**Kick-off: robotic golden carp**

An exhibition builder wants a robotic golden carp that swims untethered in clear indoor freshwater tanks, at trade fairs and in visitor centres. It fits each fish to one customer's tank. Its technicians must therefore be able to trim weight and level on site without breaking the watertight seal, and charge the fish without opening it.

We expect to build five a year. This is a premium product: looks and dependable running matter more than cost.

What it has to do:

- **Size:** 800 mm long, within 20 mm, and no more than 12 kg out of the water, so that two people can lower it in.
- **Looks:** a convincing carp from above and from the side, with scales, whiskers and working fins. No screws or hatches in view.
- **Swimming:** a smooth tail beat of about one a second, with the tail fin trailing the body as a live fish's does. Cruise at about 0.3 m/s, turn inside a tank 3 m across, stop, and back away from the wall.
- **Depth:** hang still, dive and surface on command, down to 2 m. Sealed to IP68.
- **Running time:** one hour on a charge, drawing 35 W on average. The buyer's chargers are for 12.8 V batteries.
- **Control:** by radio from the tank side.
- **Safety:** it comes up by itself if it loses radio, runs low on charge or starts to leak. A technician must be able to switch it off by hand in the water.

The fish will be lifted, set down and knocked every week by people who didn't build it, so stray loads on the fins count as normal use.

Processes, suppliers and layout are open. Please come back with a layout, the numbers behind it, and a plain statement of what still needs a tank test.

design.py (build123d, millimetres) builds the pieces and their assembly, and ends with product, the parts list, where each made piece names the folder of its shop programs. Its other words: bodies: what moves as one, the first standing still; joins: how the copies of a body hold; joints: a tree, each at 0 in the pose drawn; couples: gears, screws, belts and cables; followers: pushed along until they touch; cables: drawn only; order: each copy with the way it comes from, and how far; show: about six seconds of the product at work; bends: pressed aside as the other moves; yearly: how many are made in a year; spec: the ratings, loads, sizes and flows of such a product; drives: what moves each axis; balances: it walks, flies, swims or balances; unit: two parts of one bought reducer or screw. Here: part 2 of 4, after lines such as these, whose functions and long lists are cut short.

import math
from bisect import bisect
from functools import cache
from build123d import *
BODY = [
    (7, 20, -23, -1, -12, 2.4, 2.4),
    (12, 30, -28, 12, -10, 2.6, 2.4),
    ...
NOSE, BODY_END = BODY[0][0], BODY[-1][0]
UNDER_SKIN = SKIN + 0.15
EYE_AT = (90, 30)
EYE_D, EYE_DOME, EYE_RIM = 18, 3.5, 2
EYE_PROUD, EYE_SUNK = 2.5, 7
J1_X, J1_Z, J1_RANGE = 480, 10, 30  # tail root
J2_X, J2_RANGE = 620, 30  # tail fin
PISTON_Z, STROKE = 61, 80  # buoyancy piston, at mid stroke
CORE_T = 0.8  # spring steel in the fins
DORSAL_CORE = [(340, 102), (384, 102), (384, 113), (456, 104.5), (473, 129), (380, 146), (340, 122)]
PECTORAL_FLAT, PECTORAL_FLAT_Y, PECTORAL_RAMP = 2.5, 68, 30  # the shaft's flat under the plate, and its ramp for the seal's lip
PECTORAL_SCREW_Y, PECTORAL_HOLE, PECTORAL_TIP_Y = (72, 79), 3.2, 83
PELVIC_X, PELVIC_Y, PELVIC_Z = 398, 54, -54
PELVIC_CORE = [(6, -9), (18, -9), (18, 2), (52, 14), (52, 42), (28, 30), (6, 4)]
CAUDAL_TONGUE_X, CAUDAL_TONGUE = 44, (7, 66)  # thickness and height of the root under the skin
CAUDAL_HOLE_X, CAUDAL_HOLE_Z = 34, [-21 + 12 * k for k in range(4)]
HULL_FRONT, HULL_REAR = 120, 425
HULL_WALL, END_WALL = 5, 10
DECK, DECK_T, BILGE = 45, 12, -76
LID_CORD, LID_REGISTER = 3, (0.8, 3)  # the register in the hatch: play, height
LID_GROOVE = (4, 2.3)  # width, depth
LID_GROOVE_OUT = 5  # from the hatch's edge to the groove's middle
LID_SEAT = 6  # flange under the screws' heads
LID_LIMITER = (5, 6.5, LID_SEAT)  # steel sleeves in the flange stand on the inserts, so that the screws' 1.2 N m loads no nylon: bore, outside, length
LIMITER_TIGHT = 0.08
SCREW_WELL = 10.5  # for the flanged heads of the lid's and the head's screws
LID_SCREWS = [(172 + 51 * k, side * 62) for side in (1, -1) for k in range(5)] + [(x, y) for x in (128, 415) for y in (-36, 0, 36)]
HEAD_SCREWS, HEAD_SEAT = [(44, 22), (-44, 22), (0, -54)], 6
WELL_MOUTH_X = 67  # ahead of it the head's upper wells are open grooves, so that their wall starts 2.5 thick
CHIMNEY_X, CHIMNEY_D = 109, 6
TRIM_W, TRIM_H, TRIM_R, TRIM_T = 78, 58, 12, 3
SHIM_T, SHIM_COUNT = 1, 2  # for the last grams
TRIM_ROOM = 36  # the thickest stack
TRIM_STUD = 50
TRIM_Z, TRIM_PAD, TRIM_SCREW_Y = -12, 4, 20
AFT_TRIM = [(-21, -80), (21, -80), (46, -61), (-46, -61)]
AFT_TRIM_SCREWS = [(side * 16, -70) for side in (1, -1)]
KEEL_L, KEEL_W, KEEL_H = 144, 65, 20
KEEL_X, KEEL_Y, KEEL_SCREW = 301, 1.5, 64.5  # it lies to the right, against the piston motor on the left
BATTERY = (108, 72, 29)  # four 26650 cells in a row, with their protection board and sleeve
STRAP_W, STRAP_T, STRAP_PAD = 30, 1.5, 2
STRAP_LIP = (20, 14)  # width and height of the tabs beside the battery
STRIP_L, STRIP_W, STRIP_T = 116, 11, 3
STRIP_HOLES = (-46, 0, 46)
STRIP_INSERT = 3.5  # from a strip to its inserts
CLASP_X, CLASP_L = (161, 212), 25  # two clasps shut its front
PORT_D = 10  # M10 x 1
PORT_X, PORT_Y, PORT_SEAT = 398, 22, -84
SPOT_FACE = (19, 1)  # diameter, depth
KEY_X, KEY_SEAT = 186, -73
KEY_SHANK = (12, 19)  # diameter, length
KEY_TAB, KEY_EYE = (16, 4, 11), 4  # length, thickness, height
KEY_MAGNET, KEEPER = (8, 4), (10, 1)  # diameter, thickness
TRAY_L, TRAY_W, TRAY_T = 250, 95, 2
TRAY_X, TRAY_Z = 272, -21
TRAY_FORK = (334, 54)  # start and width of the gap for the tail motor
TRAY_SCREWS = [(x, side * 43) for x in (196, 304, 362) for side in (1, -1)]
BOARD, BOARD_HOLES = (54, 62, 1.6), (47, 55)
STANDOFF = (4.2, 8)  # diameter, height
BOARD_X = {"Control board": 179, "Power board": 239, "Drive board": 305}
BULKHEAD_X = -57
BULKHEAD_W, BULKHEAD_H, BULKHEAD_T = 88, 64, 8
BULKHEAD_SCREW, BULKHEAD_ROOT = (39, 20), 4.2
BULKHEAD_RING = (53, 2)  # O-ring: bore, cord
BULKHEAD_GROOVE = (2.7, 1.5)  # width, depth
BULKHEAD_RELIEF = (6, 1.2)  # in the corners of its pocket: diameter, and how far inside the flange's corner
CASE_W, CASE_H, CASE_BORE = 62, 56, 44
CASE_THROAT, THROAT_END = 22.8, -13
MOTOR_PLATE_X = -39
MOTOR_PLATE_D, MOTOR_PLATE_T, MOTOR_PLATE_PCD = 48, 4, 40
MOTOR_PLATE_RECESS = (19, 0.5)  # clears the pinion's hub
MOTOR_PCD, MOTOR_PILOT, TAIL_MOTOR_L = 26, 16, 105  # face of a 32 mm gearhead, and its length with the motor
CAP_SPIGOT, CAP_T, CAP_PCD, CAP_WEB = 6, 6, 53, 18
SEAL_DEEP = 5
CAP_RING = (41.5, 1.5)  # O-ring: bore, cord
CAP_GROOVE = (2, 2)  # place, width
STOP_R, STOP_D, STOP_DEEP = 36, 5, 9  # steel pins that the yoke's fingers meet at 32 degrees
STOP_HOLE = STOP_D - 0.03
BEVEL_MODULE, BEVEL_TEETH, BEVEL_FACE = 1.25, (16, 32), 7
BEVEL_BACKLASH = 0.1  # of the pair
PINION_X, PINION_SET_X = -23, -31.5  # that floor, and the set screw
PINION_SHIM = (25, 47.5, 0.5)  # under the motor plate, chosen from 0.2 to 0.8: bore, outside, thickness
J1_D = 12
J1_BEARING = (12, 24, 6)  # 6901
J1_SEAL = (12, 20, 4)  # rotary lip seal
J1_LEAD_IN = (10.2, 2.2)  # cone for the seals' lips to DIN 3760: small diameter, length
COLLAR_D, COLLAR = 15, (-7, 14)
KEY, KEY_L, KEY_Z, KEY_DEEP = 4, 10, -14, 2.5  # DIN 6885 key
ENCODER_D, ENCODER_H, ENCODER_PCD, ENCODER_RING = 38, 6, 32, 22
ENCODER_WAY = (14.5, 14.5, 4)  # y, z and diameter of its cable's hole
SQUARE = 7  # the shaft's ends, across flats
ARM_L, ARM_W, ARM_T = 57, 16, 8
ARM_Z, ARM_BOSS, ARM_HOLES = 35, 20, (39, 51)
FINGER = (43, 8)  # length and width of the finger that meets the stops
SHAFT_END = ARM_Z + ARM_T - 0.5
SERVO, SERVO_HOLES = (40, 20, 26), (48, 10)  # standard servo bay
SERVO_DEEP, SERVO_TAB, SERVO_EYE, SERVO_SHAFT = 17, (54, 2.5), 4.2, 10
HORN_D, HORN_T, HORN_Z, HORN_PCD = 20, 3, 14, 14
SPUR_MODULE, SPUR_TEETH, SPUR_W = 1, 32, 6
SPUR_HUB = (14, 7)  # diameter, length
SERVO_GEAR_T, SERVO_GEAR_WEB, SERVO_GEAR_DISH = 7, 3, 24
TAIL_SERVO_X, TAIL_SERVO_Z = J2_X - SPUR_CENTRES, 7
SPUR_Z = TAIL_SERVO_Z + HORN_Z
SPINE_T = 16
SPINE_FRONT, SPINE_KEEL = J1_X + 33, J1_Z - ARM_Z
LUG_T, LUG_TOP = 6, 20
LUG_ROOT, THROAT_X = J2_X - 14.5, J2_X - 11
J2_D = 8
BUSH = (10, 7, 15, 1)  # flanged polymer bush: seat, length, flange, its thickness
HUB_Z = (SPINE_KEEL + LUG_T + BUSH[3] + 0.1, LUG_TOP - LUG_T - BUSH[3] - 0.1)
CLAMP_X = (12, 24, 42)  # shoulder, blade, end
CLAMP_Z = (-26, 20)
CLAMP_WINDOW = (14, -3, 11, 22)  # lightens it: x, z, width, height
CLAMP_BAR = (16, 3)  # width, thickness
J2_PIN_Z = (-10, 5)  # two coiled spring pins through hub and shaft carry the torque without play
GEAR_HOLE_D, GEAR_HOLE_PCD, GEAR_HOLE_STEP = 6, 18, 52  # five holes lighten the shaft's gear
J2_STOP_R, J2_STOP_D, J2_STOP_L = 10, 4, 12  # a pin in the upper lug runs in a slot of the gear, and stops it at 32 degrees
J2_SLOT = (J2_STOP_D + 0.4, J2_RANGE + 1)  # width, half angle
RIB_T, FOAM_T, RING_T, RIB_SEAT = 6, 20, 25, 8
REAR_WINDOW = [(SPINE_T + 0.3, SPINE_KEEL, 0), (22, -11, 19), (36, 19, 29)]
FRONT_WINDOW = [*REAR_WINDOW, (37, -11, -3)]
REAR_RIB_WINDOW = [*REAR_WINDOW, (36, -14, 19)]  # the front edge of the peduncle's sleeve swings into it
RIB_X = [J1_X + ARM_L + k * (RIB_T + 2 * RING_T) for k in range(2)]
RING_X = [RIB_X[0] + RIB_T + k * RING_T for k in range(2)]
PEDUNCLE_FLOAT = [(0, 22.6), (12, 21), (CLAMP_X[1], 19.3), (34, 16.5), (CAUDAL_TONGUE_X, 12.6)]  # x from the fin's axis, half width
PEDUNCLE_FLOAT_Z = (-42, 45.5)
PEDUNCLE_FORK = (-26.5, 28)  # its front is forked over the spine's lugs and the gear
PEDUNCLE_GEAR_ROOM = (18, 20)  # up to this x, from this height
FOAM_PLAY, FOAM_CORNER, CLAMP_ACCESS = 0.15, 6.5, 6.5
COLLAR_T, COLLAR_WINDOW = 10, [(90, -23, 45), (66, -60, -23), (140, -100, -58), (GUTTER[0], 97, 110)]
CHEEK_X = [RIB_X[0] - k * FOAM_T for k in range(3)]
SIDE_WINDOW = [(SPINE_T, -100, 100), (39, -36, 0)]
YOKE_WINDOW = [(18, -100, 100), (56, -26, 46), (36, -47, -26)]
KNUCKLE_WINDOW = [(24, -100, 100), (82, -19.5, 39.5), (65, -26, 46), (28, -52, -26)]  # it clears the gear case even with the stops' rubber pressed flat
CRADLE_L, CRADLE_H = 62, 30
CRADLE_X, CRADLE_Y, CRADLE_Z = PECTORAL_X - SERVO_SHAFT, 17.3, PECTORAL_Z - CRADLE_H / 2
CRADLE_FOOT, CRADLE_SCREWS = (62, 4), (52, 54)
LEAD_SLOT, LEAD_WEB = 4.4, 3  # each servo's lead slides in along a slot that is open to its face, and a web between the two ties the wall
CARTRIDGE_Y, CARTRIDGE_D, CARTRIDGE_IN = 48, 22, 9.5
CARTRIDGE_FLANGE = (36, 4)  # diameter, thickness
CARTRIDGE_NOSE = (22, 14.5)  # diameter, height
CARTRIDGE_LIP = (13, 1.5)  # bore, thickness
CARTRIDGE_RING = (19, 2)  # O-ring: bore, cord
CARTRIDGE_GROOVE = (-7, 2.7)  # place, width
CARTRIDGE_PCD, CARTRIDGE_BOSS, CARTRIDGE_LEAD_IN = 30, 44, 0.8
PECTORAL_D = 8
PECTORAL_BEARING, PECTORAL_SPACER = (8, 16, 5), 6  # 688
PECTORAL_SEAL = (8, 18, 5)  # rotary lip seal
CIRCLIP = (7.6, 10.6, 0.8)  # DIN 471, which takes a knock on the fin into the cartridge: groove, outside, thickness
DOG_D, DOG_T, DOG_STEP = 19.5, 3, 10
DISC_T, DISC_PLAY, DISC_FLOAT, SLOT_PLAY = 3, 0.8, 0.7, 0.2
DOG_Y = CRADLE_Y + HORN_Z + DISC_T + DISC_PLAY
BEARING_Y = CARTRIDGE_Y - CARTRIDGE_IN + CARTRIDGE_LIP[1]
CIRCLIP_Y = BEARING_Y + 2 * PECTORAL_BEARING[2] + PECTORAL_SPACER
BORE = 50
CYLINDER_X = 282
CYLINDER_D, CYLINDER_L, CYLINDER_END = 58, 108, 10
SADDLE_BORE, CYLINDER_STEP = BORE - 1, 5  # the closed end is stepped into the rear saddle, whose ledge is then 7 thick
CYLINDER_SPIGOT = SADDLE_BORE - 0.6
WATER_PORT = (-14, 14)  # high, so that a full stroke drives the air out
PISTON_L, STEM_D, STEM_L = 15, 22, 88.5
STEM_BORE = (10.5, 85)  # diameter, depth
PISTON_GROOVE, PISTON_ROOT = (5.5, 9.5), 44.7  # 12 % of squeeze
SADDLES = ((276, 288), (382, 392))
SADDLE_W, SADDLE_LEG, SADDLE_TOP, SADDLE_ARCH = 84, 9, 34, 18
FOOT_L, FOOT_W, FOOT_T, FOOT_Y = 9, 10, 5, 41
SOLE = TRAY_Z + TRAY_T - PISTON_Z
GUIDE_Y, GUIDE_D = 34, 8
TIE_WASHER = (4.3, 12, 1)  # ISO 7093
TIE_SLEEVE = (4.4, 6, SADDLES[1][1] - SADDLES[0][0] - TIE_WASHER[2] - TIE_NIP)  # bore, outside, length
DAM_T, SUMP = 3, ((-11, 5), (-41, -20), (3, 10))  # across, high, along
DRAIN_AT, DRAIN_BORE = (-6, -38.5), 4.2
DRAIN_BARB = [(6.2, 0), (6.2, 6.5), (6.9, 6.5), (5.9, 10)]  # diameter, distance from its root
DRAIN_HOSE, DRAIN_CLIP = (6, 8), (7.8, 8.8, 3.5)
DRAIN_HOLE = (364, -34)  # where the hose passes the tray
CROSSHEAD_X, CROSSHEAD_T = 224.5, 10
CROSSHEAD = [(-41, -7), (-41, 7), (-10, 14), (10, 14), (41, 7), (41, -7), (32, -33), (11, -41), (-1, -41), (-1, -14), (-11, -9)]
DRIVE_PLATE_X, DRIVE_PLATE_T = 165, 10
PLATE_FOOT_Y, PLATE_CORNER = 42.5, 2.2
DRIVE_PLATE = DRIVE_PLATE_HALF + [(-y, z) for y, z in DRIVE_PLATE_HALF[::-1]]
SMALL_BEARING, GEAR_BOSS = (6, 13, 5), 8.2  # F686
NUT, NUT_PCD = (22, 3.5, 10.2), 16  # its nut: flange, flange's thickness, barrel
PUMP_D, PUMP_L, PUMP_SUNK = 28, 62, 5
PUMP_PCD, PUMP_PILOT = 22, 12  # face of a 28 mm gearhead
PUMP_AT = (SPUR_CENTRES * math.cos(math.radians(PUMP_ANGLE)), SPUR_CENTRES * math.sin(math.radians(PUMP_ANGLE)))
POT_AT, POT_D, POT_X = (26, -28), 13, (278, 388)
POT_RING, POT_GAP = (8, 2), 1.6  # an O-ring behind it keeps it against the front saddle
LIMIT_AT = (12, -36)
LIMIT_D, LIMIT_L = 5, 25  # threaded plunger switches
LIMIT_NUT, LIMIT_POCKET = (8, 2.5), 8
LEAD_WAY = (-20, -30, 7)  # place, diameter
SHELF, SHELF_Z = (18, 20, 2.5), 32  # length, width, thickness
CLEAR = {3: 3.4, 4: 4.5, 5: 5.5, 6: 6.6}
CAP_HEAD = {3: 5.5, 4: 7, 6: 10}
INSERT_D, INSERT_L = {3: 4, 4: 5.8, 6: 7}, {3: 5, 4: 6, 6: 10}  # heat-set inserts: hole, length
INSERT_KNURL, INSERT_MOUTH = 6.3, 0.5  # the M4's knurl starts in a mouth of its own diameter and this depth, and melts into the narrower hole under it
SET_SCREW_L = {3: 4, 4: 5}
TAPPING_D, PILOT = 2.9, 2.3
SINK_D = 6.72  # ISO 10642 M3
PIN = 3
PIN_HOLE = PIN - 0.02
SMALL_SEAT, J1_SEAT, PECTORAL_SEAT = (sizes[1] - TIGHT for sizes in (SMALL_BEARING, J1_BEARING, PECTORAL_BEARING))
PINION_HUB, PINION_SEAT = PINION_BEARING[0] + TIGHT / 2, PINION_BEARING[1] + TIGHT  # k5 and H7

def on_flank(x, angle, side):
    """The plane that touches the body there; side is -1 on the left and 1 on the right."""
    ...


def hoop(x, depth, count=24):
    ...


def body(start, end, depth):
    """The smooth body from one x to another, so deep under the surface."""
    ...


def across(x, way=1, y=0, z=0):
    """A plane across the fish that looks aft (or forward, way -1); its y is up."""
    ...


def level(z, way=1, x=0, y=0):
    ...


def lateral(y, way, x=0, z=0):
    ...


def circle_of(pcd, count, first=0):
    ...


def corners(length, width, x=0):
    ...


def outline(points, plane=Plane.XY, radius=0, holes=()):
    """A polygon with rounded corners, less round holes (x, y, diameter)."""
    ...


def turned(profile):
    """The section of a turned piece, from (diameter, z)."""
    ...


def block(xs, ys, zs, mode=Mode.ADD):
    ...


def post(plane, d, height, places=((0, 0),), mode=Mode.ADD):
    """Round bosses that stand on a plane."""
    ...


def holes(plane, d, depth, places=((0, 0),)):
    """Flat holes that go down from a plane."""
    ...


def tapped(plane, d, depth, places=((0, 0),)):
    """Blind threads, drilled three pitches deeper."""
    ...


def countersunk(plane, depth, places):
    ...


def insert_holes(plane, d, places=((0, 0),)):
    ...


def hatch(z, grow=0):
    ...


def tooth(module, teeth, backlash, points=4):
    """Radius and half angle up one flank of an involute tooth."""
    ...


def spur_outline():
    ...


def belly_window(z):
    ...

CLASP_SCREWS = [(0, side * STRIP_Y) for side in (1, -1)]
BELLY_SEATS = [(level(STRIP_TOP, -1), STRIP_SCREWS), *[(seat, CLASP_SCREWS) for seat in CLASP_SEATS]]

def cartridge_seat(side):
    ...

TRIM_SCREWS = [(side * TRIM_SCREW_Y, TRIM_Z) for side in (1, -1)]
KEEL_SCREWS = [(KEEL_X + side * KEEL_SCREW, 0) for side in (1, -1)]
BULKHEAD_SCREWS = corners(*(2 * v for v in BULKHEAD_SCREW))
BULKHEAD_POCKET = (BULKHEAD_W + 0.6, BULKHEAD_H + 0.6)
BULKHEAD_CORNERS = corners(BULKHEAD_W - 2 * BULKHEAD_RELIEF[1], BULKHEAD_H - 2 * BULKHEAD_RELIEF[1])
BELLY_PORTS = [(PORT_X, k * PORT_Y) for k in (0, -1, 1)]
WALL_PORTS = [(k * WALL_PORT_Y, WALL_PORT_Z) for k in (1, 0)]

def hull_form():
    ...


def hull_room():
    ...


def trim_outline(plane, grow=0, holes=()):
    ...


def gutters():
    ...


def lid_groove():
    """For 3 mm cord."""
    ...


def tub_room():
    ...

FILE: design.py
def make_hull_tub():
    """The deck with its groove, the bulkhead's pocket, the cartridges' seats and the ports' spot faces are milled."""
    with BuildPart() as tub:
        add(hull_form())
        split(bisect_by=level(DECK), keep=Keep.BOTTOM)
        add(gutters(), mode=Mode.SUBTRACT)
        add(tub_room(), mode=Mode.SUBTRACT)
        extrude(hatch(DECK), -DECK_T - 1, mode=Mode.SUBTRACT)
        extrude(lid_groove(), -LID_GROOVE[1], dir=(0, 0, 1), mode=Mode.SUBTRACT)
        insert_holes(level(DECK), 4, LID_SCREWS)
        # front wall: the pad that carries the trim weights and pilots the head form
        extrude(trim_outline(across(HULL_FRONT, -1, z=TRIM_Z)), TRIM_PAD)
        insert_holes(across(HULL_FRONT - TRIM_PAD, -1), 4, TRIM_SCREWS)
        insert_holes(across(HULL_FRONT, -1), 4, HEAD_SCREWS)
        # rear wall: the bulkhead's pocket, two M10 x 1 ports and the aft trim weights
        pocket = across(J1_X + BULKHEAD_X, z=J1_Z)
        extrude(outline([corners(*BULKHEAD_POCKET)[k] for k in (0, 1, 3, 2)], pocket), 3, mode=Mode.SUBTRACT)
        post(pocket, BULKHEAD_RELIEF[0], 3, BULKHEAD_CORNERS, Mode.SUBTRACT)
        holes(pocket, MOTOR_PLATE_D - 2, END_WALL + 1)
        insert_holes(pocket, 4, BULKHEAD_SCREWS)
        holes(across(HULL_REAR), *SPOT_FACE, WALL_PORTS)
        holes(across(HULL_REAR), PORT_D + 0.4, END_WALL + 3, WALL_PORTS)
        insert_holes(across(HULL_REAR), 4, AFT_TRIM_SCREWS)
        # floor
        insert_holes(level(BILGE), 6, KEEL_SCREWS)
        holes(level(CRADLE_Z), PILOT, 7, corners(*CRADLE_SCREWS, CRADLE_X))
        holes(level(TRAY_Z), PILOT, 9, TRAY_SCREWS)
        # belly: the inserts of strips and clasps, the well with three M10 x 1 ports, and the key's socket
        for seat, screws in BELLY_SEATS:
            holes(seat.offset(2), 4, 2 + STRIP_INSERT + INSERT_L[3] + 1.5, screws)
        extrude(belly_window(PORT_SEAT - SPOT_FACE[1]), 20, mode=Mode.SUBTRACT)
        holes(level(PORT_SEAT), *SPOT_FACE, BELLY_PORTS)
        holes(level(BILGE + 1), PORT_D + 0.4, 12, BELLY_PORTS)
        holes(level(KEY_SEAT, x=KEY_X), KEY_SHANK[0] + 0.6, 20)
        post(level(KEY_SEAT, x=KEY_X), KEEPER[0] + 0.3, KEEPER[1], mode=Mode.SUBTRACT)
        for side in (1, -1):
            post(cartridge_seat(side), CARTRIDGE_FLANGE[0] + 1, 30, mode=Mode.SUBTRACT)
            holes(cartridge_seat(side), CARTRIDGE_D, 13)
            with Locations(cartridge_seat(side)):
                Cone(CARTRIDGE_D / 2 + CARTRIDGE_LEAD_IN - 1, CARTRIDGE_D / 2 + CARTRIDGE_LEAD_IN, math.sqrt(3), align=(Align.CENTER, Align.CENTER, Align.MAX), mode=Mode.SUBTRACT)
            holes(cartridge_seat(side), PILOT, 10, circle_of(CARTRIDGE_PCD, 3))
            block((PELVIC_X - 1, J1_X), (side * PELVIC_Y, side * 90), (PELVIC_Z - 3.6, PELVIC_Z + 3.6), Mode.SUBTRACT)
            (x0, y0), (x1, _) = PELVIC_CORE[:2]
            block((PELVIC_X + x0 - 0.3, PELVIC_X + x1 + 0.3), (side * (PELVIC_Y + y0), side * 90), (PELVIC_Z - CORE_T / 2 - 0.1, PELVIC_Z + CORE_T / 2 + 0.1), Mode.SUBTRACT)
    return tub.part


def lid_room():
    (x0, z0), (x1, _) = DORSAL_CORE[:2]
    with BuildPart() as room:
        add(hull_room())
        extrude(hatch(DECK - 5, -2.3), 90, mode=Mode.INTERSECT)
        block((x0 - 5, x1 + 5), (-4, 4), (z0 - 3, 120), Mode.SUBTRACT)
    return room.part


def make_hull_lid():
    """The flange that bears on the O-ring is milled."""
    (x0, z0), (x1, _) = DORSAL_CORE[:2]
    with BuildPart() as lid:
        add(hull_form())
        split(bisect_by=level(DECK), keep=Keep.TOP)
        add(gutters(), mode=Mode.SUBTRACT)
        extrude(hatch(DECK, -LID_REGISTER[0]), -LID_REGISTER[1])
        add(lid_room(), mode=Mode.SUBTRACT)
        post(level(DECK), LID_LIMITER[1] - LIMITER_TIGHT, LID_SEAT, LID_SCREWS, Mode.SUBTRACT)
        post(level(DECK + LID_SEAT), SCREW_WELL, 70, LID_SCREWS, Mode.SUBTRACT)
        block((x0 - 0.3, x1 + 0.3), (-CORE_T / 2 - 0.1, CORE_T / 2 + 0.1), (z0, 120), Mode.SUBTRACT)
    return lid.part


def make_head_form():
    with BuildPart() as form:
        add(body(NOSE + 4.3, HULL_FRONT, UNDER_SKIN))
        extrude(trim_outline(across(HULL_FRONT, -1, z=TRIM_Z), 0.3), TRIM_PAD + TRIM_ROOM + 0.5, mode=Mode.SUBTRACT)
        holes(across(HULL_FRONT), 9, TRIM_PAD + TRIM_STUD - INSERT_L[4] + 1, TRIM_SCREWS)
        holes(across(HULL_FRONT), CLEAR[4], HEAD_SEAT, HEAD_SCREWS)
        holes(across(HULL_FRONT - HEAD_SEAT), SCREW_WELL, HULL_FRONT, HEAD_SCREWS)
        # water rises through the chimney and the channels round the trim weights, and a gallery gathers the air of the upper wells
        flue, (well_y, well_z) = CHIMNEY_D / 2, HEAD_SCREWS[0]
        holes(level(90, x=CHIMNEY_X), CHIMNEY_D, 170)
        block((HULL_FRONT - TRIM_PAD - TRIM_ROOM, CHIMNEY_X), (-flue + 0.5, flue - 0.5), (TRIM_Z - TRIM_H / 2 - flue, TRIM_Z + TRIM_H / 2 + flue), Mode.SUBTRACT)
        block((CHIMNEY_X - flue - 0.5, CHIMNEY_X + flue + 0.5), (-well_y, well_y), (well_z, well_z + SCREW_WELL / 2 + 1), Mode.SUBTRACT)
        # where the wells run out of the form they are open grooves; the lower one is open as far as the chimney
        for (y, z), mouth, turn in zip(HEAD_SCREWS, (WELL_MOUTH_X, WELL_MOUTH_X, CHIMNEY_X), (0, 180, -90)):
            with BuildSketch(across(mouth, y=y, z=z)):
                with PolarLocations(SCREW_WELL / 2, 1, turn):
                    SlotCenterToCenter(SCREW_WELL, SCREW_WELL)
            extrude(amount=-mouth, mode=Mode.SUBTRACT)
        add(gutters(), mode=Mode.SUBTRACT)
        for side in (1, -1):
            holes(on_flank(*EYE_AT, side), EYE_D + 0.2, EYE_SUNK)
    return form.part


def trim_plate(thickness):
    with BuildPart() as plate:
        extrude(trim_outline(Plane.XY, holes=[(y, 0, CLEAR[4]) for y, _ in TRIM_SCREWS]), thickness)
    return plate.part


def make_trim_weight():
    return trim_plate(TRIM_T)


def make_trim_shim():
    return trim_plate(SHIM_T)


def make_aft_trim_weight():
    with BuildPart() as plate:
        extrude(outline(AFT_TRIM, radius=2, holes=[(y, z, CLEAR[4]) for y, z in AFT_TRIM_SCREWS]), TRIM_T)
    return plate.part


def make_stop_key():
    """Its magnet's face is z = 0, and the tab points to +z."""
    (d, shank_l), (length, thick, high) = KEY_SHANK, KEY_TAB
    pocket = KEY_MAGNET[0] + 0.2
    with BuildPart() as part:
        revolve(turned([(pocket, 0), (d - 1.2, 0), (d, 0.6), (d, shank_l - 1), (d - 2, shank_l + 1), (0, shank_l + 1), (0, KEY_MAGNET[1]), (pocket, KEY_MAGNET[1])]), Axis.Z)
        with BuildSketch(Plane.XZ):
            with Locations((0, shank_l + high / 2)):
                RectangleRounded(length, high, 4)
                Circle(KEY_EYE / 2, mode=Mode.SUBTRACT)
        extrude(amount=thick / 2, both=True)
    return part.part


def make_keel():
    with BuildPart() as keel:
        block((-KEEL_L / 2, KEEL_L / 2), (KEEL_Y - KEEL_W / 2, KEEL_Y + KEEL_W / 2), (0, KEEL_H))
        holes(level(KEEL_H), CLEAR[6], KEEL_H, [(side * KEEL_SCREW, 0) for side in (1, -1)])
    return keel.part


STRAP_SPAN, STRAP_REACH, STRAP_RISE = BATTERY[0] + 0.6, BATTERY[1] + 0.6, BATTERY[2] + STRAP_PAD - 0.5


def make_battery_strap():
    x, y, z, t = (STRAP_SPAN + STRAP_T) / 2, (STRAP_REACH + STRAP_T) / 2, STRAP_RISE + STRAP_T / 2, STRAP_T / 2
    with BuildPart() as strap:
        with BuildSketch(Plane.XZ):
            with BuildLine():
                FilletPolyline((-KEEL_L / 2, t), (-x, t), (-x, z), (x, z), (x, t), (KEEL_L / 2, t), radius=STRAP_T + t)
            trace(line_width=STRAP_T)
        extrude(amount=STRAP_W / 2, both=True)
        with BuildSketch(Plane.YZ):
            with BuildLine():
                FilletPolyline((-y, z + t - STRAP_LIP[1]), (-y, z), (y, z), (y, z + t - STRAP_LIP[1]), radius=STRAP_T + t)
            trace(line_width=STRAP_T)
        extrude(amount=STRAP_LIP[0] / 2, both=True)
        holes(level(STRAP_T), CLEAR[6], STRAP_T, [(side * KEEL_SCREW, 0) for side in (1, -1)])
    return strap.part


def make_battery_pad():
    with BuildPart() as pad:
        extrude(outline([(-48, -14), (48, -14), (48, 14), (-48, 14)], radius=3), STRAP_PAD)
    return pad.part


def make_retaining_strip():
    with BuildPart() as strip:
        with BuildSketch():
            SlotOverall(STRIP_L, STRIP_W)
        extrude(amount=STRIP_T)
        countersunk(level(STRIP_T), STRIP_T, [(x, 0) for x in STRIP_HOLES])
    return strip.part


def make_belly_clasp():
    with BuildPart() as clasp:
        with BuildSketch():
            SlotOverall(CLASP_L, STRIP_W, rotation=90)
        extrude(amount=STRIP_T)
        countersunk(level(STRIP_T), STRIP_T, CLASP_SCREWS)
    return clasp.part


STANDOFFS = [place for x in BOARD_X.values() for place in corners(*BOARD_HOLES, x)]
FOOT_SCREW = FOOT_L - 4
SADDLE_FEET = [(x, side * FOOT_Y) for x in (SADDLES[0][1] + FOOT_SCREW, SADDLES[1][0] - FOOT_SCREW) for side in (1, -1)]
SADDLE_FEET += [(DRIVE_PLATE_X + DRIVE_PLATE_T / 2, side * PLATE_FOOT_Y) for side in (1, -1)]


def make_chassis_tray():
    a, b, w = TRAY_X - TRAY_L / 2, TRAY_X + TRAY_L / 2, TRAY_W / 2
    fork_x, fork = TRAY_FORK[0], TRAY_FORK[1] / 2
    half = [(a, w - 10), (a + 10, w), (b - 8, w), (b, w - 10), (b, fork), (fork_x, fork)]
    drilled = [(x, y, CLEAR[3]) for x, y in TRAY_SCREWS] + [(x, y, STANDOFF[0]) for x, y in STANDOFFS + SADDLE_FEET] + [(*DRAIN_HOLE, DRAIN_HOSE[1])]
    with BuildPart() as tray:
        extrude(outline(half + [(x, -y) for x, y in half[::-1]], radius=3, holes=drilled), TRAY_T)
    return tray.part


def make_board():
    with BuildPart() as board:
        with BuildSketch():
            Rectangle(*BOARD[:2])
            with Locations(*corners(*BOARD_HOLES)):
                Circle(1.6, mode=Mode.SUBTRACT)
        extrude(amount=BOARD[2])
    return board.part


def make_control_board():
    return make_board()


def make_power_board():
    return make_board()


def make_drive_board():
    return make_board()


# ======== J1 drive

STOPS = circle_of(2 * STOP_R, 4, 135)[:2]
CAP_SCREWS, MOTOR_PLATE_SCREWS, MOTOR_SCREWS = circle_of(CAP_PCD, 4, 45), circle_of(MOTOR_PLATE_PCD, 4), circle_of(MOTOR_PCD, 4, 45)
MOTOR_PLATE_BACK = MOTOR_PLATE_X + MOTOR_PLATE_T
MOTOR_SEAT = MOTOR_PLATE_BACK + PINION_SHIM[2]


def case_plan():
    with BuildSketch(mode=Mode.PRIVATE) as plan:
        Circle(CASE_W / 2)
        with Locations((BULKHEAD_X, 0)):
            Rectangle(-BULKHEAD_X, CASE_W, align=(Align.MIN, Align.CENTER))
            Rectangle(BULKHEAD_T, BULKHEAD_W, align=(Align.MIN, Align.CENTER))
        fillet([v for v in plan.vertices() if abs(v.X - BULKHEAD_X - BULKHEAD_T) + abs(abs(v.Y) - CASE_W / 2) < 0.01], BULKHEAD_ROOT)
    return plan.sketch


def make_bulkhead():
    front, back = across(BULKHEAD_X, -1), BULKHEAD_X + BULKHEAD_T
    with BuildPart() as case:
        extrude(case_plan(), CASE_H / 2, both=True)
        block((BULKHEAD_X, back), (-BULKHEAD_W / 2, BULKHEAD_W / 2), (-BULKHEAD_H / 2, BULKHEAD_H / 2))
        holes(level(CASE_H / 2), CASE_BORE, CASE_H)
        chamfer([e for e in case.edges().filter_by(GeomType.CIRCLE) if abs(e.radius - CASE_BORE / 2) < 0.01], 0.5)
        holes(front, MOTOR_PLATE_D, MOTOR_SEAT - BULKHEAD_X)
        chamfer(case.edges().filter_by(GeomType.CIRCLE).filter_by(lambda e: abs(e.radius - MOTOR_PLATE_D / 2) < 0.01).sort_by(Axis.X)[0], 0.5)
        holes(front, CASE_THROAT, THROAT_END - BULKHEAD_X)
        holes(front, PINION_SEAT, PINION_X - BULKHEAD_X)
        chamfer(case.edges().filter_by(GeomType.CIRCLE).filter_by(lambda e: abs(e.radius - PINION_SEAT / 2) < 0.01).sort_by(Axis.X)[0], 0.3)
        holes(front, ENCODER_WAY[2], THROAT_END - BULKHEAD_X, [(-ENCODER_WAY[0], ENCODER_WAY[1])])
        with BuildSketch(front):
            Circle((sum(BULKHEAD_RING) + BULKHEAD_GROOVE[0]) / 2)
            Circle((sum(BULKHEAD_RING) - BULKHEAD_GROOVE[0]) / 2, mode=Mode.SUBTRACT)
        extrude(amount=-BULKHEAD_GROOVE[1], mode=Mode.SUBTRACT)
        holes(front, CLEAR[4], BULKHEAD_T, BULKHEAD_SCREWS)
        tapped(across(MOTOR_SEAT, -1), 3, 7, MOTOR_PLATE_SCREWS)
        for way in (1, -1):
            tapped(level(way * CASE_H / 2, way), 3, 7, CAP_SCREWS)
            holes(level(way * CASE_H / 2, way), STOP_HOLE, STOP_DEEP + 0.8, STOPS)
            holes(level(way * CASE_H / 2, way), STOP_D - 0.25, STOP_DEEP + 1.5, STOPS)
    return case.part


def make_motor_plate():
    with BuildPart() as plate:
        r, t = MOTOR_PLATE_D - 0.06, MOTOR_PLATE_T
        revolve(turned([(MOTOR_PILOT, 0), (r - 0.6, 0), (r, 0.3), (r, t - 0.5), (r - 1, t), (MOTOR_PILOT, t)]), Axis.Z)
        holes(level(t), *MOTOR_PLATE_RECESS)
        holes(level(t), CLEAR[3], t, MOTOR_PLATE_SCREWS)
        countersunk(level(t), t, MOTOR_SCREWS)
        holes(level(t), ENCODER_WAY[2], t, [ENCODER_WAY[:2]])
    return plate.part


def make_pinion_shim():
    t = PINION_SHIM[2]
    with BuildPart() as shim:
        add(ring(*PINION_SHIM))
        holes(level(t), CLEAR[3], t, MOTOR_PLATE_SCREWS)
        holes(level(t), CLEAR[4], t, [ENCODER_WAY[:2]])
    return shim.part


CAP_H = CAP_SPIGOT + CAP_T
ENCODER_SCREWS = circle_of(ENCODER_PCD, 2, 90)


def make_seal_cap():
    spigot, (groove_z, groove_w), seal_z = CASE_BORE - 0.05, CAP_GROOVE, CAP_H - SEAL_DEEP
    with BuildPart() as cap:
        revolve(turned([(J1_BEARING[1] + 0.6, 0), (spigot - 1, 0), (spigot, 0.5), (spigot, groove_z), (CAP_RING[0] + 0.2, groove_z), (CAP_RING[0] + 0.2, groove_z + groove_w),
                        (spigot, groove_z + groove_w), (spigot, CAP_SPIGOT), (CASE_W, CAP_SPIGOT), (CASE_W, CAP_H - 0.3), (CASE_W - 0.6, CAP_H),
                        (J1_SEAL[1] + 0.8, CAP_H), (J1_SEAL[1], CAP_H - 0.4), (J1_SEAL[1], seal_z), (CAP_WEB, seal_z), (CAP_WEB, J1_BEARING[2]),
                        (J1_SEAT, J1_BEARING[2]), (J1_SEAT, 0.3)]), Axis.Z)
        countersunk(level(CAP_H), CAP_T, CAP_SCREWS)
        tapped(level(0, -1), 3, 6, ENCODER_SCREWS)
    return cap.part


def make_tail_shaft():
    with BuildPart() as shaft:
        small, cone = J1_LEAD_IN
        half = [(small - 1, SHAFT_END), (small, SHAFT_END - 0.5), (small, ARM_Z), (J1_D, ARM_Z - cone)]
        revolve(turned([(0, -SHAFT_END), *[(d, -z) for d, z in half], (J1_D, COLLAR[0]), (COLLAR_D, COLLAR[0]), (COLLAR_D, COLLAR[1]), (J1_D, COLLAR[1]), *half[::-1], (0, SHAFT_END)]), Axis.Z)
        for way in (1, -1):
            with BuildSketch(level(way * ARM_Z, way)):
                Circle(J1_D)
                Rectangle(SQUARE - 0.04, SQUARE - 0.04, mode=Mode.SUBTRACT)
            extrude(amount=ARM_T, mode=Mode.SUBTRACT)
            tapped(level(way * SHAFT_END, way), 4, 10)
        with BuildSketch(across(J1_D / 2 - KEY_DEEP, z=KEY_Z)):
            SlotOverall(KEY_L, KEY, rotation=90)
        extrude(amount=KEY, mode=Mode.SUBTRACT)
    return shaft.part


def make_yoke_arm():
    with BuildPart() as arm:
        with BuildSketch() as plan:
            Circle(ARM_BOSS / 2)
            Rectangle(ARM_L, ARM_W, align=(Align.MIN, Align.CENTER))
            with Locations((-FINGER[0] / 2, 0)):
                SlotOverall(FINGER[0] + 2, FINGER[1])
            fillet([v for v in plan.vertices() if abs(Vector(v).length - ARM_BOSS / 2) < 0.01 and abs(v.Y) > 1], 4)
            Rectangle(SQUARE, SQUARE, mode=Mode.SUBTRACT)
            with Locations(*[(x, 0) for x in ARM_HOLES]):
                Circle(CLEAR[4] / 2, mode=Mode.SUBTRACT)
        extrude(amount=ARM_T)
    return arm.part


# ======== Tail link and J2

TAIL_SERVO_MID = TAIL_SERVO_X - SERVO_SHAFT
SPINE_TOP, SPINE_END = J1_Z + ARM_Z, J2_X + SPINE_T / 2
BAY = (TAIL_SERVO_MID - SERVO[0] / 2 - 0.3, TAIL_SERVO_MID + SERVO[0] / 2 + 0.3, TAIL_SERVO_Z - SERVO_DEEP - 3.5)
LEAD_NOTCH = (BAY[0] - 12, TAIL_SERVO_Z - 9)
RIB_SCREWS = [(x + RIB_T / 2, 0) for x in RIB_X]
SPINE = [(SPINE_FRONT, SPINE_KEEL), (SPINE_END, SPINE_KEEL), (SPINE_END, SPINE_KEEL + LUG_T), (THROAT_X, SPINE_KEEL + LUG_T), (THROAT_X, LUG_TOP - LUG_T),
         (SPINE_END, LUG_TOP - LUG_T), (SPINE_END, LUG_TOP), (LUG_ROOT, LUG_TOP), (LUG_ROOT, TAIL_SERVO_Z), (BAY[1], TAIL_SERVO_Z), (BAY[1], BAY[2]),
         (LEAD_NOTCH[0], BAY[2]), LEAD_NOTCH, (BAY[0], LEAD_NOTCH[1]), (BAY[0], TAIL_SERVO_Z), (RIB_X[0], TAIL_SERVO_Z), (RIB_X[0], SPINE_TOP), (SPINE_FRONT, SPINE_TOP)]
SPINE_CORNER = 3.2


def spine_side():
    with BuildSketch(Plane.XZ, mode=Mode.PRIVATE) as side:
        Polygon(*SPINE, align=None)
        fillet([v for v in side.vertices() if any((Vector(v) - Vector(SPINE[k])).length < 0.01 for k in (3, 4, 10, 11, 12, 15))], SPINE_CORNER)
    return side.sketch


def make_spine():
    with BuildPart() as spine:
        extrude(spine_side(), SPINE_T / 2, both=True)
        tapped(level(SPINE_TOP), 4, 10, [(J1_X + x, 0) for x in ARM_HOLES])
        tapped(level(SPINE_KEEL, -1), 4, 10, [(J1_X + x, 0) for x in ARM_HOLES])
        tapped(level(SPINE_KEEL, -1), 3, 7, RIB_SCREWS)
        front, rear = corners(*SERVO_HOLES, TAIL_SERVO_MID)[2:], corners(*SERVO_HOLES, TAIL_SERVO_MID)[:2]
        holes(level(TAIL_SERVO_Z), 3, TAIL_SERVO_Z - LEAD_NOTCH[1], front)
        tapped(level(TAIL_SERVO_Z), 3, 7, rear)
        holes(level(LUG_TOP), BUSH[0], LUG_TOP - SPINE_KEEL, [(J2_X, 0)])
        holes(level(LUG_TOP), J2_STOP_D - 0.03, LUG_T + 0.8, [(J2_X - J2_STOP_R, 0)])
        holes(level(LUG_TOP), J2_STOP_D - 0.25, LUG_T + 1.5, [(J2_X - J2_STOP_R, 0)])
    return spine.part


J2_PINS = [(0, z) for z in J2_PIN_Z]
GEAR_HOLES = [circle_of(GEAR_HOLE_PCD, 1, k * GEAR_HOLE_STEP)[0] for k in range(-2, 3)]


def make_fin_shaft():
    """The gear is cut on the shaft. It drops in from above until its boss meets the bush, and lifts out again when the pins are driven out."""
    d, low, boss, (width, half) = J2_D - 0.03, SPINE_KEEL, LUG_TOP + 0.1, J2_SLOT
    with BuildPart() as shaft:
        extrude(outline(spur_outline(), level(SPUR_Z)), SPUR_W)
        revolve(turned([(0, low), (d - 1, low), (d, low + 0.5), (d, boss), (BUSH[0], boss), (BUSH[0], SPUR_Z), (0, SPUR_Z)]), Axis.Z)
        holes(lateral(-J2_D / 2, -1), PIN, J2_D, J2_PINS)
        post(level(SPUR_Z), GEAR_HOLE_D, SPUR_W, GEAR_HOLES, Mode.SUBTRACT)
        with BuildSketch(level(SPUR_Z)):
            with BuildLine():
                way = CenterArc((0, 0), J2_STOP_R, 180 - half, 2 * half)
            SlotArc(way, width)
        extrude(amount=SPUR_W, mode=Mode.SUBTRACT)
    return shaft.part


def make_fin_clamp():
    shoulder, blade, end = CLAMP_X
    with BuildPart() as clamp:
        post(level(HUB_Z[0]), SPINE_T, HUB_Z[1] - HUB_Z[0])
        block((0, blade), (-SPINE_T / 2, SPINE_T / 2), HUB_Z)
        block((shoulder, blade), (-SPINE_T / 2, SPINE_T / 2), CLAMP_Z)
        block((blade, end), (CORE_T / 2, SPINE_T / 2), CLAMP_Z)
        holes(level(HUB_Z[1]), J2_D, 40)
        holes(lateral(-SPINE_T / 2, -1), PIN, SPINE_T, J2_PINS)
        holes(lateral(SPINE_T / 2, 1), 3, SPINE_T, [(CAUDAL_HOLE_X, -z) for z in CAUDAL_HOLE_Z])
        with BuildSketch(lateral(0, -1, *CLAMP_WINDOW[:2])):
            SlotOverall(CLAMP_WINDOW[3], CLAMP_WINDOW[2], rotation=90)
        extrude(amount=SPINE_T, both=True, mode=Mode.SUBTRACT)
    return clamp.part


def make_clamp_bar():
    with BuildPart() as bar:
        with BuildSketch():
            RectangleRounded(CLAMP_BAR[0], CLAMP_Z[1] - CLAMP_Z[0], 2)
            with Locations(*[(0, z - sum(CLAMP_Z) / 2) for z in CAUDAL_HOLE_Z]):
                Circle(CLEAR[3] / 2, mode=Mode.SUBTRACT)
        extrude(amount=CLAMP_BAR[1])
    return bar.part


def section_at(x, depth):
    """The body's outline at x, laid flat: y across and z up."""
    return Face(across(x).to_local_coords(hoop(x, depth)))


def opening(window):
    with BuildSketch(mode=Mode.PRIVATE) as plan:
        for wide, low, high in window:
            with Locations((0, low)):
                Rectangle(wide, high - low, align=(Align.CENTER, Align.MIN))
    return plan.sketch


def oval(x, window, depth=UNDER_SKIN):
    """An outline under the skin, with its window."""
    return section_at(x, depth) - opening(window)


def rib(x, window):
    """It rests on the spine's keel, and is screwed to it from a notch below."""
    with BuildPart() as part:
        extrude(oval(x + RIB_T, [*window, (7, -100, SPINE_KEEL - RIB_SEAT)]), RIB_T, dir=(0, 0, 1))
        holes(lateral(SPINE_KEEL, 1, z=RIB_T / 2), CLEAR[3], RIB_SEAT)
    return part.part


def make_front_rib():
    return rib(RIB_X[0], FRONT_WINDOW)


def make_rear_rib():
    return rib(RIB_X[1], REAR_RIB_WINDOW)


def ring_sections(x):
    return [Pos(0, 0, z) * section_at(x + z, UNDER_SKIN + 0.3) for z in (0, RING_T)]


def foam_ring(x, window):
    """It tapers with the skin."""
    with BuildPart() as ring:
        loft(ring_sections(x), ruled=True)
        extrude(opening(window), RING_T, mode=Mode.SUBTRACT)
    return ring.part


def make_collar_float():
    with BuildPart() as collar:
        extrude(oval(HULL_REAR + COLLAR_T, COLLAR_WINDOW), COLLAR_T, dir=(0, 0, 1))
    return collar.part


def make_front_float():
    return foam_ring(RING_X[0], FRONT_WINDOW)


def make_rear_float():
    return foam_ring(RING_X[1], REAR_WINDOW)


def peduncle_sections():
    (low, high), fullness = PEDUNCLE_FLOAT_Z, BODY[-2][-1]
    unit = [(c / (r := (abs(c) ** fullness + abs(s) ** fullness) ** (1 / fullness)), s / r) for c, s in circle_of(2, 24, 277.5)]
    return [Face(Wire([Edge.make_spline([Vector(half * c, (high + low + (high - low) * s) / 2, x) for c, s in unit], periodic=True, parameters=list(range(25)))])) for x, half in PEDUNCLE_FLOAT]

def clamp_pocket(left):
    """Room for the clamp from this y to its right face, with relieved corners."""
    wide, high = SPINE_T / 2 - left + 2 * FOAM_PLAY, CLAMP_Z[1] - CLAMP_Z[0] + 2 * FOAM_PLAY
    with BuildSketch(mode=Mode.PRIVATE) as plan:
        with Locations(((SPINE_T / 2 + left) / 2, sum(CLAMP_Z) / 2)):
            Rectangle(wide, high)
            with Locations(*corners(wide - 4.4, high - 4.4)):
                Circle(FOAM_CORNER / 2)
    return plan.sketch


BAR_ROOM = -CORE_T / 2 - CLAMP_BAR[1] - 0.5


def make_peduncle_float():
    """It slides over the clamp up to the shoulder, and the tail fin's root shuts it in; the clamp's screws are reached through its left side."""
    (shoulder, blade, _), (gear_x, gear_z) = CLAMP_X, PEDUNCLE_GEAR_ROOM
    with BuildPart() as part:
        loft(peduncle_sections(), ruled=True)
        block((-30, 30), PEDUNCLE_FORK, (0, shoulder), Mode.SUBTRACT)
        block((-30, 30), (gear_z, PEDUNCLE_FORK[1]), (0, gear_x), Mode.SUBTRACT)
        extrude(clamp_pocket(-SPINE_T / 2), blade, mode=Mode.SUBTRACT)
        extrude(Pos(0, 0, blade) * clamp_pocket(BAR_ROOM), CAUDAL_TONGUE_X - blade, mode=Mode.SUBTRACT)
        holes(across(0), CLAMP_ACCESS, 30, [(z, CAUDAL_HOLE_X) for z in CAUDAL_HOLE_Z])
    return part.part


def cheek(x, window, gap):
    with BuildPart() as part:
        extrude(oval(x, window, UNDER_SKIN + gap).faces().sort_by(Axis.X)[-1], FOAM_T, dir=(0, 0, 1))
    return part.part


def make_side_float():
    return cheek(CHEEK_X[0], SIDE_WINDOW, 1)


def make_yoke_float():
    return cheek(CHEEK_X[1], YOKE_WINDOW, 1)


def make_knuckle_float():
    return cheek(CHEEK_X[2], KNUCKLE_WINDOW, 2)


def make_servo_gear():
    with BuildPart() as gear:
        extrude(outline(spur_outline(), level(-1)), SERVO_GEAR_T + 1)
        post(level(-1), HORN_D + 0.05, 1, mode=Mode.SUBTRACT)
        holes(level(SERVO_GEAR_T), SERVO_GEAR_DISH, SERVO_GEAR_T - SERVO_GEAR_WEB)
        holes(level(SERVO_GEAR_T), 6, SERVO_GEAR_T)
        holes(level(SERVO_GEAR_T), CLEAR[3], SERVO_GEAR_T, circle_of(HORN_PCD, 2, 90))
    return gear.part


# ======== Pectoral drives

def make_servo_cradle():
    half, top = CRADLE_L / 2, CRADLE_H / 2
    with BuildPart() as cradle:
        block((-half, half), (-CRADLE_Y, CRADLE_Y), (-top, top))
        block((-half, half), (-CRADLE_FOOT[0] / 2, CRADLE_FOOT[0] / 2), (-top, CRADLE_FOOT[1] - top))
        Box(SERVO[0] + 0.6, 2 * CRADLE_Y, SERVO[1] + 0.6, mode=Mode.SUBTRACT)
        for side in (1, -1):
            block((-half, 0), (side * LEAD_WEB / 2, side * CRADLE_Y), (-LEAD_SLOT / 2, LEAD_SLOT / 2), Mode.SUBTRACT)
            holes(lateral(side * CRADLE_Y, side), PILOT, 8, corners(*SERVO_HOLES))
        holes(level(CRADLE_FOOT[1] - top), CLEAR[3], CRADLE_FOOT[1], corners(*CRADLE_SCREWS))
    return cradle.part


def make_cartridge():
    (flange, flange_t), (nose, nose_z), (lip_d, lip_t), (groove_z, groove_w) = CARTRIDGE_FLANGE, CARTRIDGE_NOSE, CARTRIDGE_LIP, CARTRIDGE_GROOVE
    d, end, seal_z = CARTRIDGE_D - 0.05, -CARTRIDGE_IN, nose_z - PECTORAL_SEAL[2]
    with BuildPart() as cartridge:
        revolve(turned([(lip_d, end), (d - 1, end), (d, end + 0.5), (d, groove_z), (CARTRIDGE_RING[0], groove_z), (CARTRIDGE_RING[0], groove_z + groove_w), (d, groove_z + groove_w),
                        (d, 0), (flange, 0), (flange, flange_t), (nose, flange_t), (nose, nose_z), (PECTORAL_SEAL[1] + 0.8, nose_z), (PECTORAL_SEAL[1], nose_z - 0.4),
                        (PECTORAL_SEAL[1], seal_z), (PECTORAL_BEARING[1] + 0.6, seal_z), (PECTORAL_SEAT, seal_z - 0.3), (PECTORAL_SEAT, end + lip_t), (lip_d, end + lip_t)]), Axis.Z)
        holes(level(flange_t), CLEAR[3], flange_t, circle_of(CARTRIDGE_PCD, 3))
    return cartridge.part


PECTORAL_SLEEVE = (PECTORAL_BEARING[1] - 2.5, PECTORAL_BEARING[1] - 0.05, PECTORAL_SPACER)  # between the outer rings: bore, outside, length


def make_pectoral_spacer():
    return ring(*PECTORAL_SLEEVE)


def make_coupling_disc():
    with BuildPart() as disc:
        with BuildSketch():
            Circle(DOG_D / 2)
            for first, width in ((0, PIN), (90, CAP_HEAD[3])):
                with PolarLocations(HORN_PCD / 2 - DISC_FLOAT + DOG_D / 4, 2, first):
                    SlotCenterToCenter(DOG_D / 2, width + SLOT_PLAY, mode=Mode.SUBTRACT)
        extrude(amount=DISC_T)
    return disc.part


def make_pectoral_shaft():
    """Along z, which is the distance from the middle of the fish; the flat faces +y."""
    start, groove_end = PECTORAL_FLAT_Y - 0.2, CIRCLIP_Y + CIRCLIP[2] + 0.1
    with BuildPart() as shaft:
        revolve(turned([(0, DOG_Y), (DOG_D, DOG_Y), (DOG_D, DOG_Y + DOG_T), (DOG_STEP, DOG_Y + DOG_T), (DOG_STEP, BEARING_Y), (PECTORAL_D, BEARING_Y),
                        (PECTORAL_D, CIRCLIP_Y), (CIRCLIP[0], CIRCLIP_Y), (CIRCLIP[0], groove_end), (PECTORAL_D, groove_end),
                        (PECTORAL_D, PECTORAL_TIP_Y - 1.5), (PECTORAL_D - 1.4, PECTORAL_TIP_Y), (0, PECTORAL_TIP_Y)]), Axis.Z)
        ramp = [(PECTORAL_FLAT, PECTORAL_TIP_Y), (PECTORAL_FLAT, start), (PECTORAL_FLAT + 2, start - 2 / math.tan(math.radians(PECTORAL_RAMP))), (PECTORAL_FLAT + 2, PECTORAL_TIP_Y)]
        extrude(outline(ramp, Plane.YZ), PECTORAL_D, both=True, mode=Mode.SUBTRACT)
        holes(lateral(PECTORAL_FLAT, 1), 3, PECTORAL_D, [(0, -y) for y in PECTORAL_SCREW_Y])
        holes(level(DOG_Y + DOG_T), PIN_HOLE, DOG_T, circle_of(HORN_PCD, 2))
    return shaft.part


# ======== Buoyancy unit

GUIDES = [(side * GUIDE_Y, 0) for side in (1, -1)]
NUT_SCREWS = circle_of(NUT_PCD, 4, 45)
PUMP_SCREWS = [(PUMP_AT[0] + y, PUMP_AT[1] + z) for y, z in circle_of(PUMP_PCD, 2)]
GUIDE_L = SADDLES[0][0] - DRIVE_PLATE_X - DRIVE_PLATE_T


def make_cylinder():
    floor, step, spigot = CYLINDER_L - CYLINDER_END, CYLINDER_L - CYLINDER_STEP, CYLINDER_SPIGOT
    with BuildPart() as cylinder:
        revolve(turned([(BORE + 2, 0), (CYLINDER_D - 1, 0), (CYLINDER_D, 0.5), (CYLINDER_D, step - 0.5), (CYLINDER_D - 1, step), (spigot, step),
                        (spigot, CYLINDER_L - 0.3), (spigot - 0.6, CYLINDER_L), (0, CYLINDER_L), (0, floor), (BORE, floor), (BORE, 2.5)]), Axis.Z)
        holes(level(CYLINDER_L), 5, CYLINDER_END, [WATER_PORT])
    return cylinder.part


def make_piston():
    d, crown = BORE - 0.2, STEM_L + PISTON_L
    a, b = (STEM_L + z for z in PISTON_GROOVE)
    with BuildPart() as piston:
        revolve(turned([(STEM_BORE[0], 0), (STEM_D, 0), (STEM_D, STEM_L), (d, STEM_L), (d, a), (PISTON_ROOT, a), (PISTON_ROOT, b), (d, b),
                        (d, crown - 0.8), (d - 1.6, crown), (0, crown), (0, STEM_BORE[1]), STEM_BORE]), Axis.Z)
        tapped(level(0, -1), 3, 8, NUT_SCREWS)
    return piston.part


def saddle(t, face, bore, socket, pot):
    """The cylinder's end and the potentiometer lie in sockets in one face, and the feet reach out from it."""
    w, foot = SADDLE_W / 2, SOLE
    half = [(w - SADDLE_LEG, SADDLE_ARCH - PISTON_Z), (w - SADDLE_LEG, foot), (w, foot), (w, 8), (20, SADDLE_TOP)]
    with BuildPart() as part:
        extrude(outline(half + [(-y, z) for y, z in half[::-1]], holes=[(0, 0, bore), (*POT_AT, 6), *[(y, z, TIE_SLEEVE[1] + 0.4) for y, z in GUIDES]]), t)
        holes(face, CYLINDER_D + 0.3, socket)
        holes(face, POT_D + 0.3, pot, [(POT_AT[0], POT_AT[1] * face.y_dir.Y)])
        for side in (1, -1):
            block((side * FOOT_Y - FOOT_W / 2, side * FOOT_Y + FOOT_W / 2), (foot, foot + FOOT_T), (face.offset(-t).origin.Z, face.offset(FOOT_L).origin.Z))
            holes(lateral(foot, -1, side * FOOT_Y, face.offset(FOOT_SCREW).origin.Z), CLEAR[3], FOOT_T)
    return part.part


def make_front_saddle():
    start, end = SADDLES[0]
    with BuildPart() as part:
        add(saddle(end - start, level(end - start), STEM_D + 2, end - CYLINDER_X, end - POT_X[0]))
        holes(level(end - start), SADDLE_BORE, end - start - DAM_T)
        post(level(0), TIE_WASHER[1] + 0.5, TIE_WASHER[2], GUIDES, Mode.SUBTRACT)
        block(*SUMP, Mode.SUBTRACT)
        add(Pos(*DRAIN_AT, end - start) * lathe([(0, 0), *DRAIN_BARB, (0, DRAIN_BARB[-1][1])]))
        post(level(SUMP[2][1]), DRAIN_BORE, end - start + DRAIN_BARB[-1][1], [DRAIN_AT], Mode.SUBTRACT)
        holes(level(end - start), CLEAR[LIMIT_D], end - start, [LIMIT_AT])
        with BuildSketch(level(0, 1, *LIMIT_AT)):
            RegularPolygon(LIMIT_NUT[0] / 2 + 0.25, 6, major_radius=False)
        extrude(amount=LIMIT_POCKET, mode=Mode.SUBTRACT)
        holes(level(end - start), LEAD_WAY[2], end - start, [LEAD_WAY[:2]])
        block((-SHELF[1] / 2, SHELF[1] / 2), (SHELF_Z - SHELF[2], SHELF_Z), (end - start, end - start + SHELF[0]))
    return part.part


def make_rear_saddle():
    start, end = SADDLES[1]
    with BuildPart() as part:
        add(saddle(end - start, level(0, -1), SADDLE_BORE, CYLINDER_X + CYLINDER_L - CYLINDER_STEP - start, POT_X[1] + POT_GAP - start))
        holes(level(end - start), 35, end - start, [(0, J1_Z - PISTON_Z)])
    return part.part


def make_guide_rod():
    with BuildPart() as rod:
        d = GUIDE_D - 0.05
        revolve(turned([(0, 0), (d - 0.8, 0), (d, 0.4), (d, GUIDE_L - 0.4), (d - 0.8, GUIDE_L), (0, GUIDE_L)]), Axis.Z)
        tapped(level(GUIDE_L), 4, 12)
        tapped(level(0, -1), 4, 12)
    return rod.part


def make_tie_sleeve():
    return ring(*TIE_SLEEVE)


def make_crosshead():
    drilled = [(0, 0, NUT[2] + 0.2), (*POT_AT, 4), *[(y, z, GUIDE_D + 0.1) for y, z in GUIDES], *[(y, z, CLEAR[3]) for y, z in NUT_SCREWS]]
    with BuildPart() as crosshead:
        extrude(outline(CROSSHEAD, radius=4, holes=drilled), CROSSHEAD_T)
    return crosshead.part


def make_drive_plate():
    drilled = [(0, 0, SMALL_SEAT), (*PUMP_AT, PUMP_PILOT), (*LIMIT_AT, LIMIT_D), *[(y, z, CLEAR[4]) for y, z in GUIDES]]
    with BuildPart() as plate:
        extrude(outline(DRIVE_PLATE, radius=PLATE_CORNER, holes=drilled), DRIVE_PLATE_T)
        chamfer([e for e in plate.edges().filter_by(GeomType.CIRCLE) if abs(e.radius - SMALL_SEAT / 2) < 0.01], 0.3)
        holes(level(DRIVE_PLATE_T), PUMP_D + 0.4, PUMP_SUNK, [PUMP_AT])
        countersunk(level(0, -1), PUMP_SUNK, [(y, -z) for y, z in PUMP_SCREWS])
        holes(lateral(SOLE, -1, z=DRIVE_PLATE_T / 2), CLEAR[3], FOOT_T, [(side * PLATE_FOOT_Y, 0) for side in (1, -1)])
    return plate.part


def make_piston_gear():
    """The hub points to -z; the boss on the other side bears on the bearing's inner ring."""
    with BuildPart() as gear:
        extrude(outline(spur_outline()), SPUR_W)
        post(level(0, -1), *SPUR_HUB)
        post(level(SPUR_W), GEAR_BOSS, 1)
        holes(level(SPUR_W + 1), SMALL_BEARING[0], SPUR_W + SPUR_HUB[1] + 1)
        holes(across(SPUR_HUB[0] / 2, z=-SPUR_HUB[1] / 2), 3, SPUR_HUB[0] / 2)
    return gear.part


# ======== Bought parts

def lathe(profile):
    with BuildPart() as part:
        revolve(turned(profile), Axis.Z)
    return part.part


def ring(bore, outside, width):
    return lathe([(bore, 0), (outside, 0), (outside, width), (bore, width)])


def socket(z, across_flats, depth):
    with BuildSketch(level(z), mode=Mode.PRIVATE) as hexagon:
        RegularPolygon(across_flats / 2, 6, major_radius=False)
    extrude(hexagon.sketch, -depth, mode=Mode.SUBTRACT)


def shank(d, length):
    return [(0, -length), (0.77 * d, -length), (d, 0.12 * d - length)]


@cache
def cap_screw(d, length):
    with BuildPart() as screw:
        revolve(turned([*shank(d, length), (d, 0), (CAP_HEAD[d], 0), (CAP_HEAD[d], 0.9 * d), (0.9 * CAP_HEAD[d], d), (0, d)]), Axis.Z)
        socket(d, 0.8 * d, 0.55 * d)
    return screw.part


@cache
def sunk_screw(length):
    with BuildPart() as screw:
        revolve(turned([*shank(3, length), (3, (3 - SINK_D) / 2), (SINK_D, 0), (0, 0)]), Axis.Z)
        socket(0, 2, 1.3)
    return screw.part


@cache
def button_screw(length):
    with BuildPart() as screw:
        revolve(turned([*shank(3, length), (3, 0), (5.7, 0), (5.7, 0.25), (5.2, 0.66), (2.6, 1.65), (0, 1.65)]), Axis.Z)
        socket(1.65, 2, 1)
    return screw.part


@cache
def flanged_screw(length):
    with BuildPart() as screw:
        revolve(turned([*shank(4, length), (4, 0), (9.4, 0), (9.4, 0.8), (7.2, 0.8), (3.6, 2.2), (0, 2.2)]), Axis.Z)
        socket(2.2, 2.5, 1.3)
    return screw.part


@cache
def tapping_screw(length):
    with BuildPart() as screw:
        revolve(turned([(0, -length), (0.6, -length), (TAPPING_D, 2.3 - length), (TAPPING_D, 0), (5.5, 0), (5.5, 1.4), (3.6, 2.4), (0, 2.4)]), Axis.Z)
        socket(2.4, 2, 1.3)
    return screw.part


def set_screw(d):
    with BuildPart() as screw:
        revolve(turned([*shank(d, SET_SCREW_L[d]), (d, 0), (0, 0)]), Axis.Z)
        socket(0, d / 2, d / 2)
    return screw.part


def nut(d, across_flats, height):
    with BuildPart() as part:
        with BuildSketch():
            RegularPolygon(across_flats / 2, 6, major_radius=False)
            Circle(d / 2, mode=Mode.SUBTRACT)
        extrude(amount=height)
    return part.part


@cache
def insert(d):
    # what lies melted into the nylon is left off the knurl
    top = [(INSERT_D[d], -INSERT_MOUTH), (INSERT_KNURL, -INSERT_MOUTH), (INSERT_KNURL, 0)] if d == 4 else [(INSERT_D[d], 0)]
    return lathe([(d, -INSERT_L[d]), (INSERT_D[d], -INSERT_L[d]), *top, (d, 0)])


@cache
def dowel(length, d=PIN):
    return lathe([(0, 0), (d - 0.6, 0), (d, 0.3), (d, length - 0.3), (d - 0.6, length), (0, length)])


def o_ring(bore, cord):
    with BuildPart() as part:
        Torus((bore + cord) / 2, cord / 2)
    return part.part


def lid_ring():
    with BuildPart() as part:
        path = hatch(0, LID_GROOVE_OUT).wire()
        with BuildSketch(Plane(path @ 0, z_dir=path % 0)):
            Circle(LID_CORD / 2)
        sweep(path=path)
    return part.part


@cache
def inner_ring(bore, outside, width):
    return ring(bore, bore + 0.315 * (outside - bore), width)


@cache
def outer_ring(bore, outside, width, flange=0):
    inside = bore + 0.315 * (outside - bore) + 0.2
    rim = [(outside, width - 1), (flange, width - 1), (flange, width)] if flange else [(outside, width)]
    return lathe([(inside, 0.3), (outside - 2.6, 0.3), (outside - 2.6, 0), (outside, 0), *rim, (outside - 2.6, width), (outside - 2.6, width - 0.3), (inside, width - 0.3)])


def lip_seal(bore, outside, width):
    return lathe([(outside - 2.5, width), (outside - 2.5, 1.2), (bore + 2.5, 1.2), (bore + 2, width - 0.8), (bore - 0.2, width - 1.2), (bore + 0.6, 1.2), (bore + 0.6, 0), (outside + 0.1, 0), (outside + 0.1, width)])


def bevel_gear(teeth, mate, bore, hub):
    """A straight bevel gear whose cone's apex is the origin; it lies toward -z, and hub is its back as (diameter, z)."""
    cone = math.atan2(teeth, mate)
    reach, spur = BEVEL_MODULE * teeth / 2 / math.sin(cone), teeth / math.cos(cone)
    toe, pitch = 1 - BEVEL_FACE / reach, BEVEL_MODULE * spur / 2

    def heel(height, y=0):
        return Vector(reach * math.sin(cone) + height * math.cos(cone), y, height * math.sin(cone) - reach * math.cos(cone))

    side = [(r * math.cos(a) - pitch, r * math.sin(a)) for r, a in tooth(BEVEL_MODULE, spur, BEVEL_BACKLASH / 2, 5)]
    side = [(side[0][0] - 0.6, side[0][1]), *side]
    face = [heel(h, -y) for h, y in side] + [heel(h, y) for h, y in side[::-1]]
    one = Solid.make_loft([Wire.make_polygon(face), Wire.make_polygon([p * toe for p in face])], ruled=True)
    root, back = heel(-1.25 * BEVEL_MODULE), heel(-3 * BEVEL_MODULE)
    with BuildPart() as gear:
        revolve(turned([(bore, toe * back.Z), (2 * toe * back.X, toe * back.Z), (2 * toe * root.X, toe * root.Z), (2 * root.X, root.Z), (2 * back.X, back.Z), *hub, (bore, hub[-1][1])]), Axis.Z)
        with PolarLocations(0, teeth):
            add(one)
    return gear.part
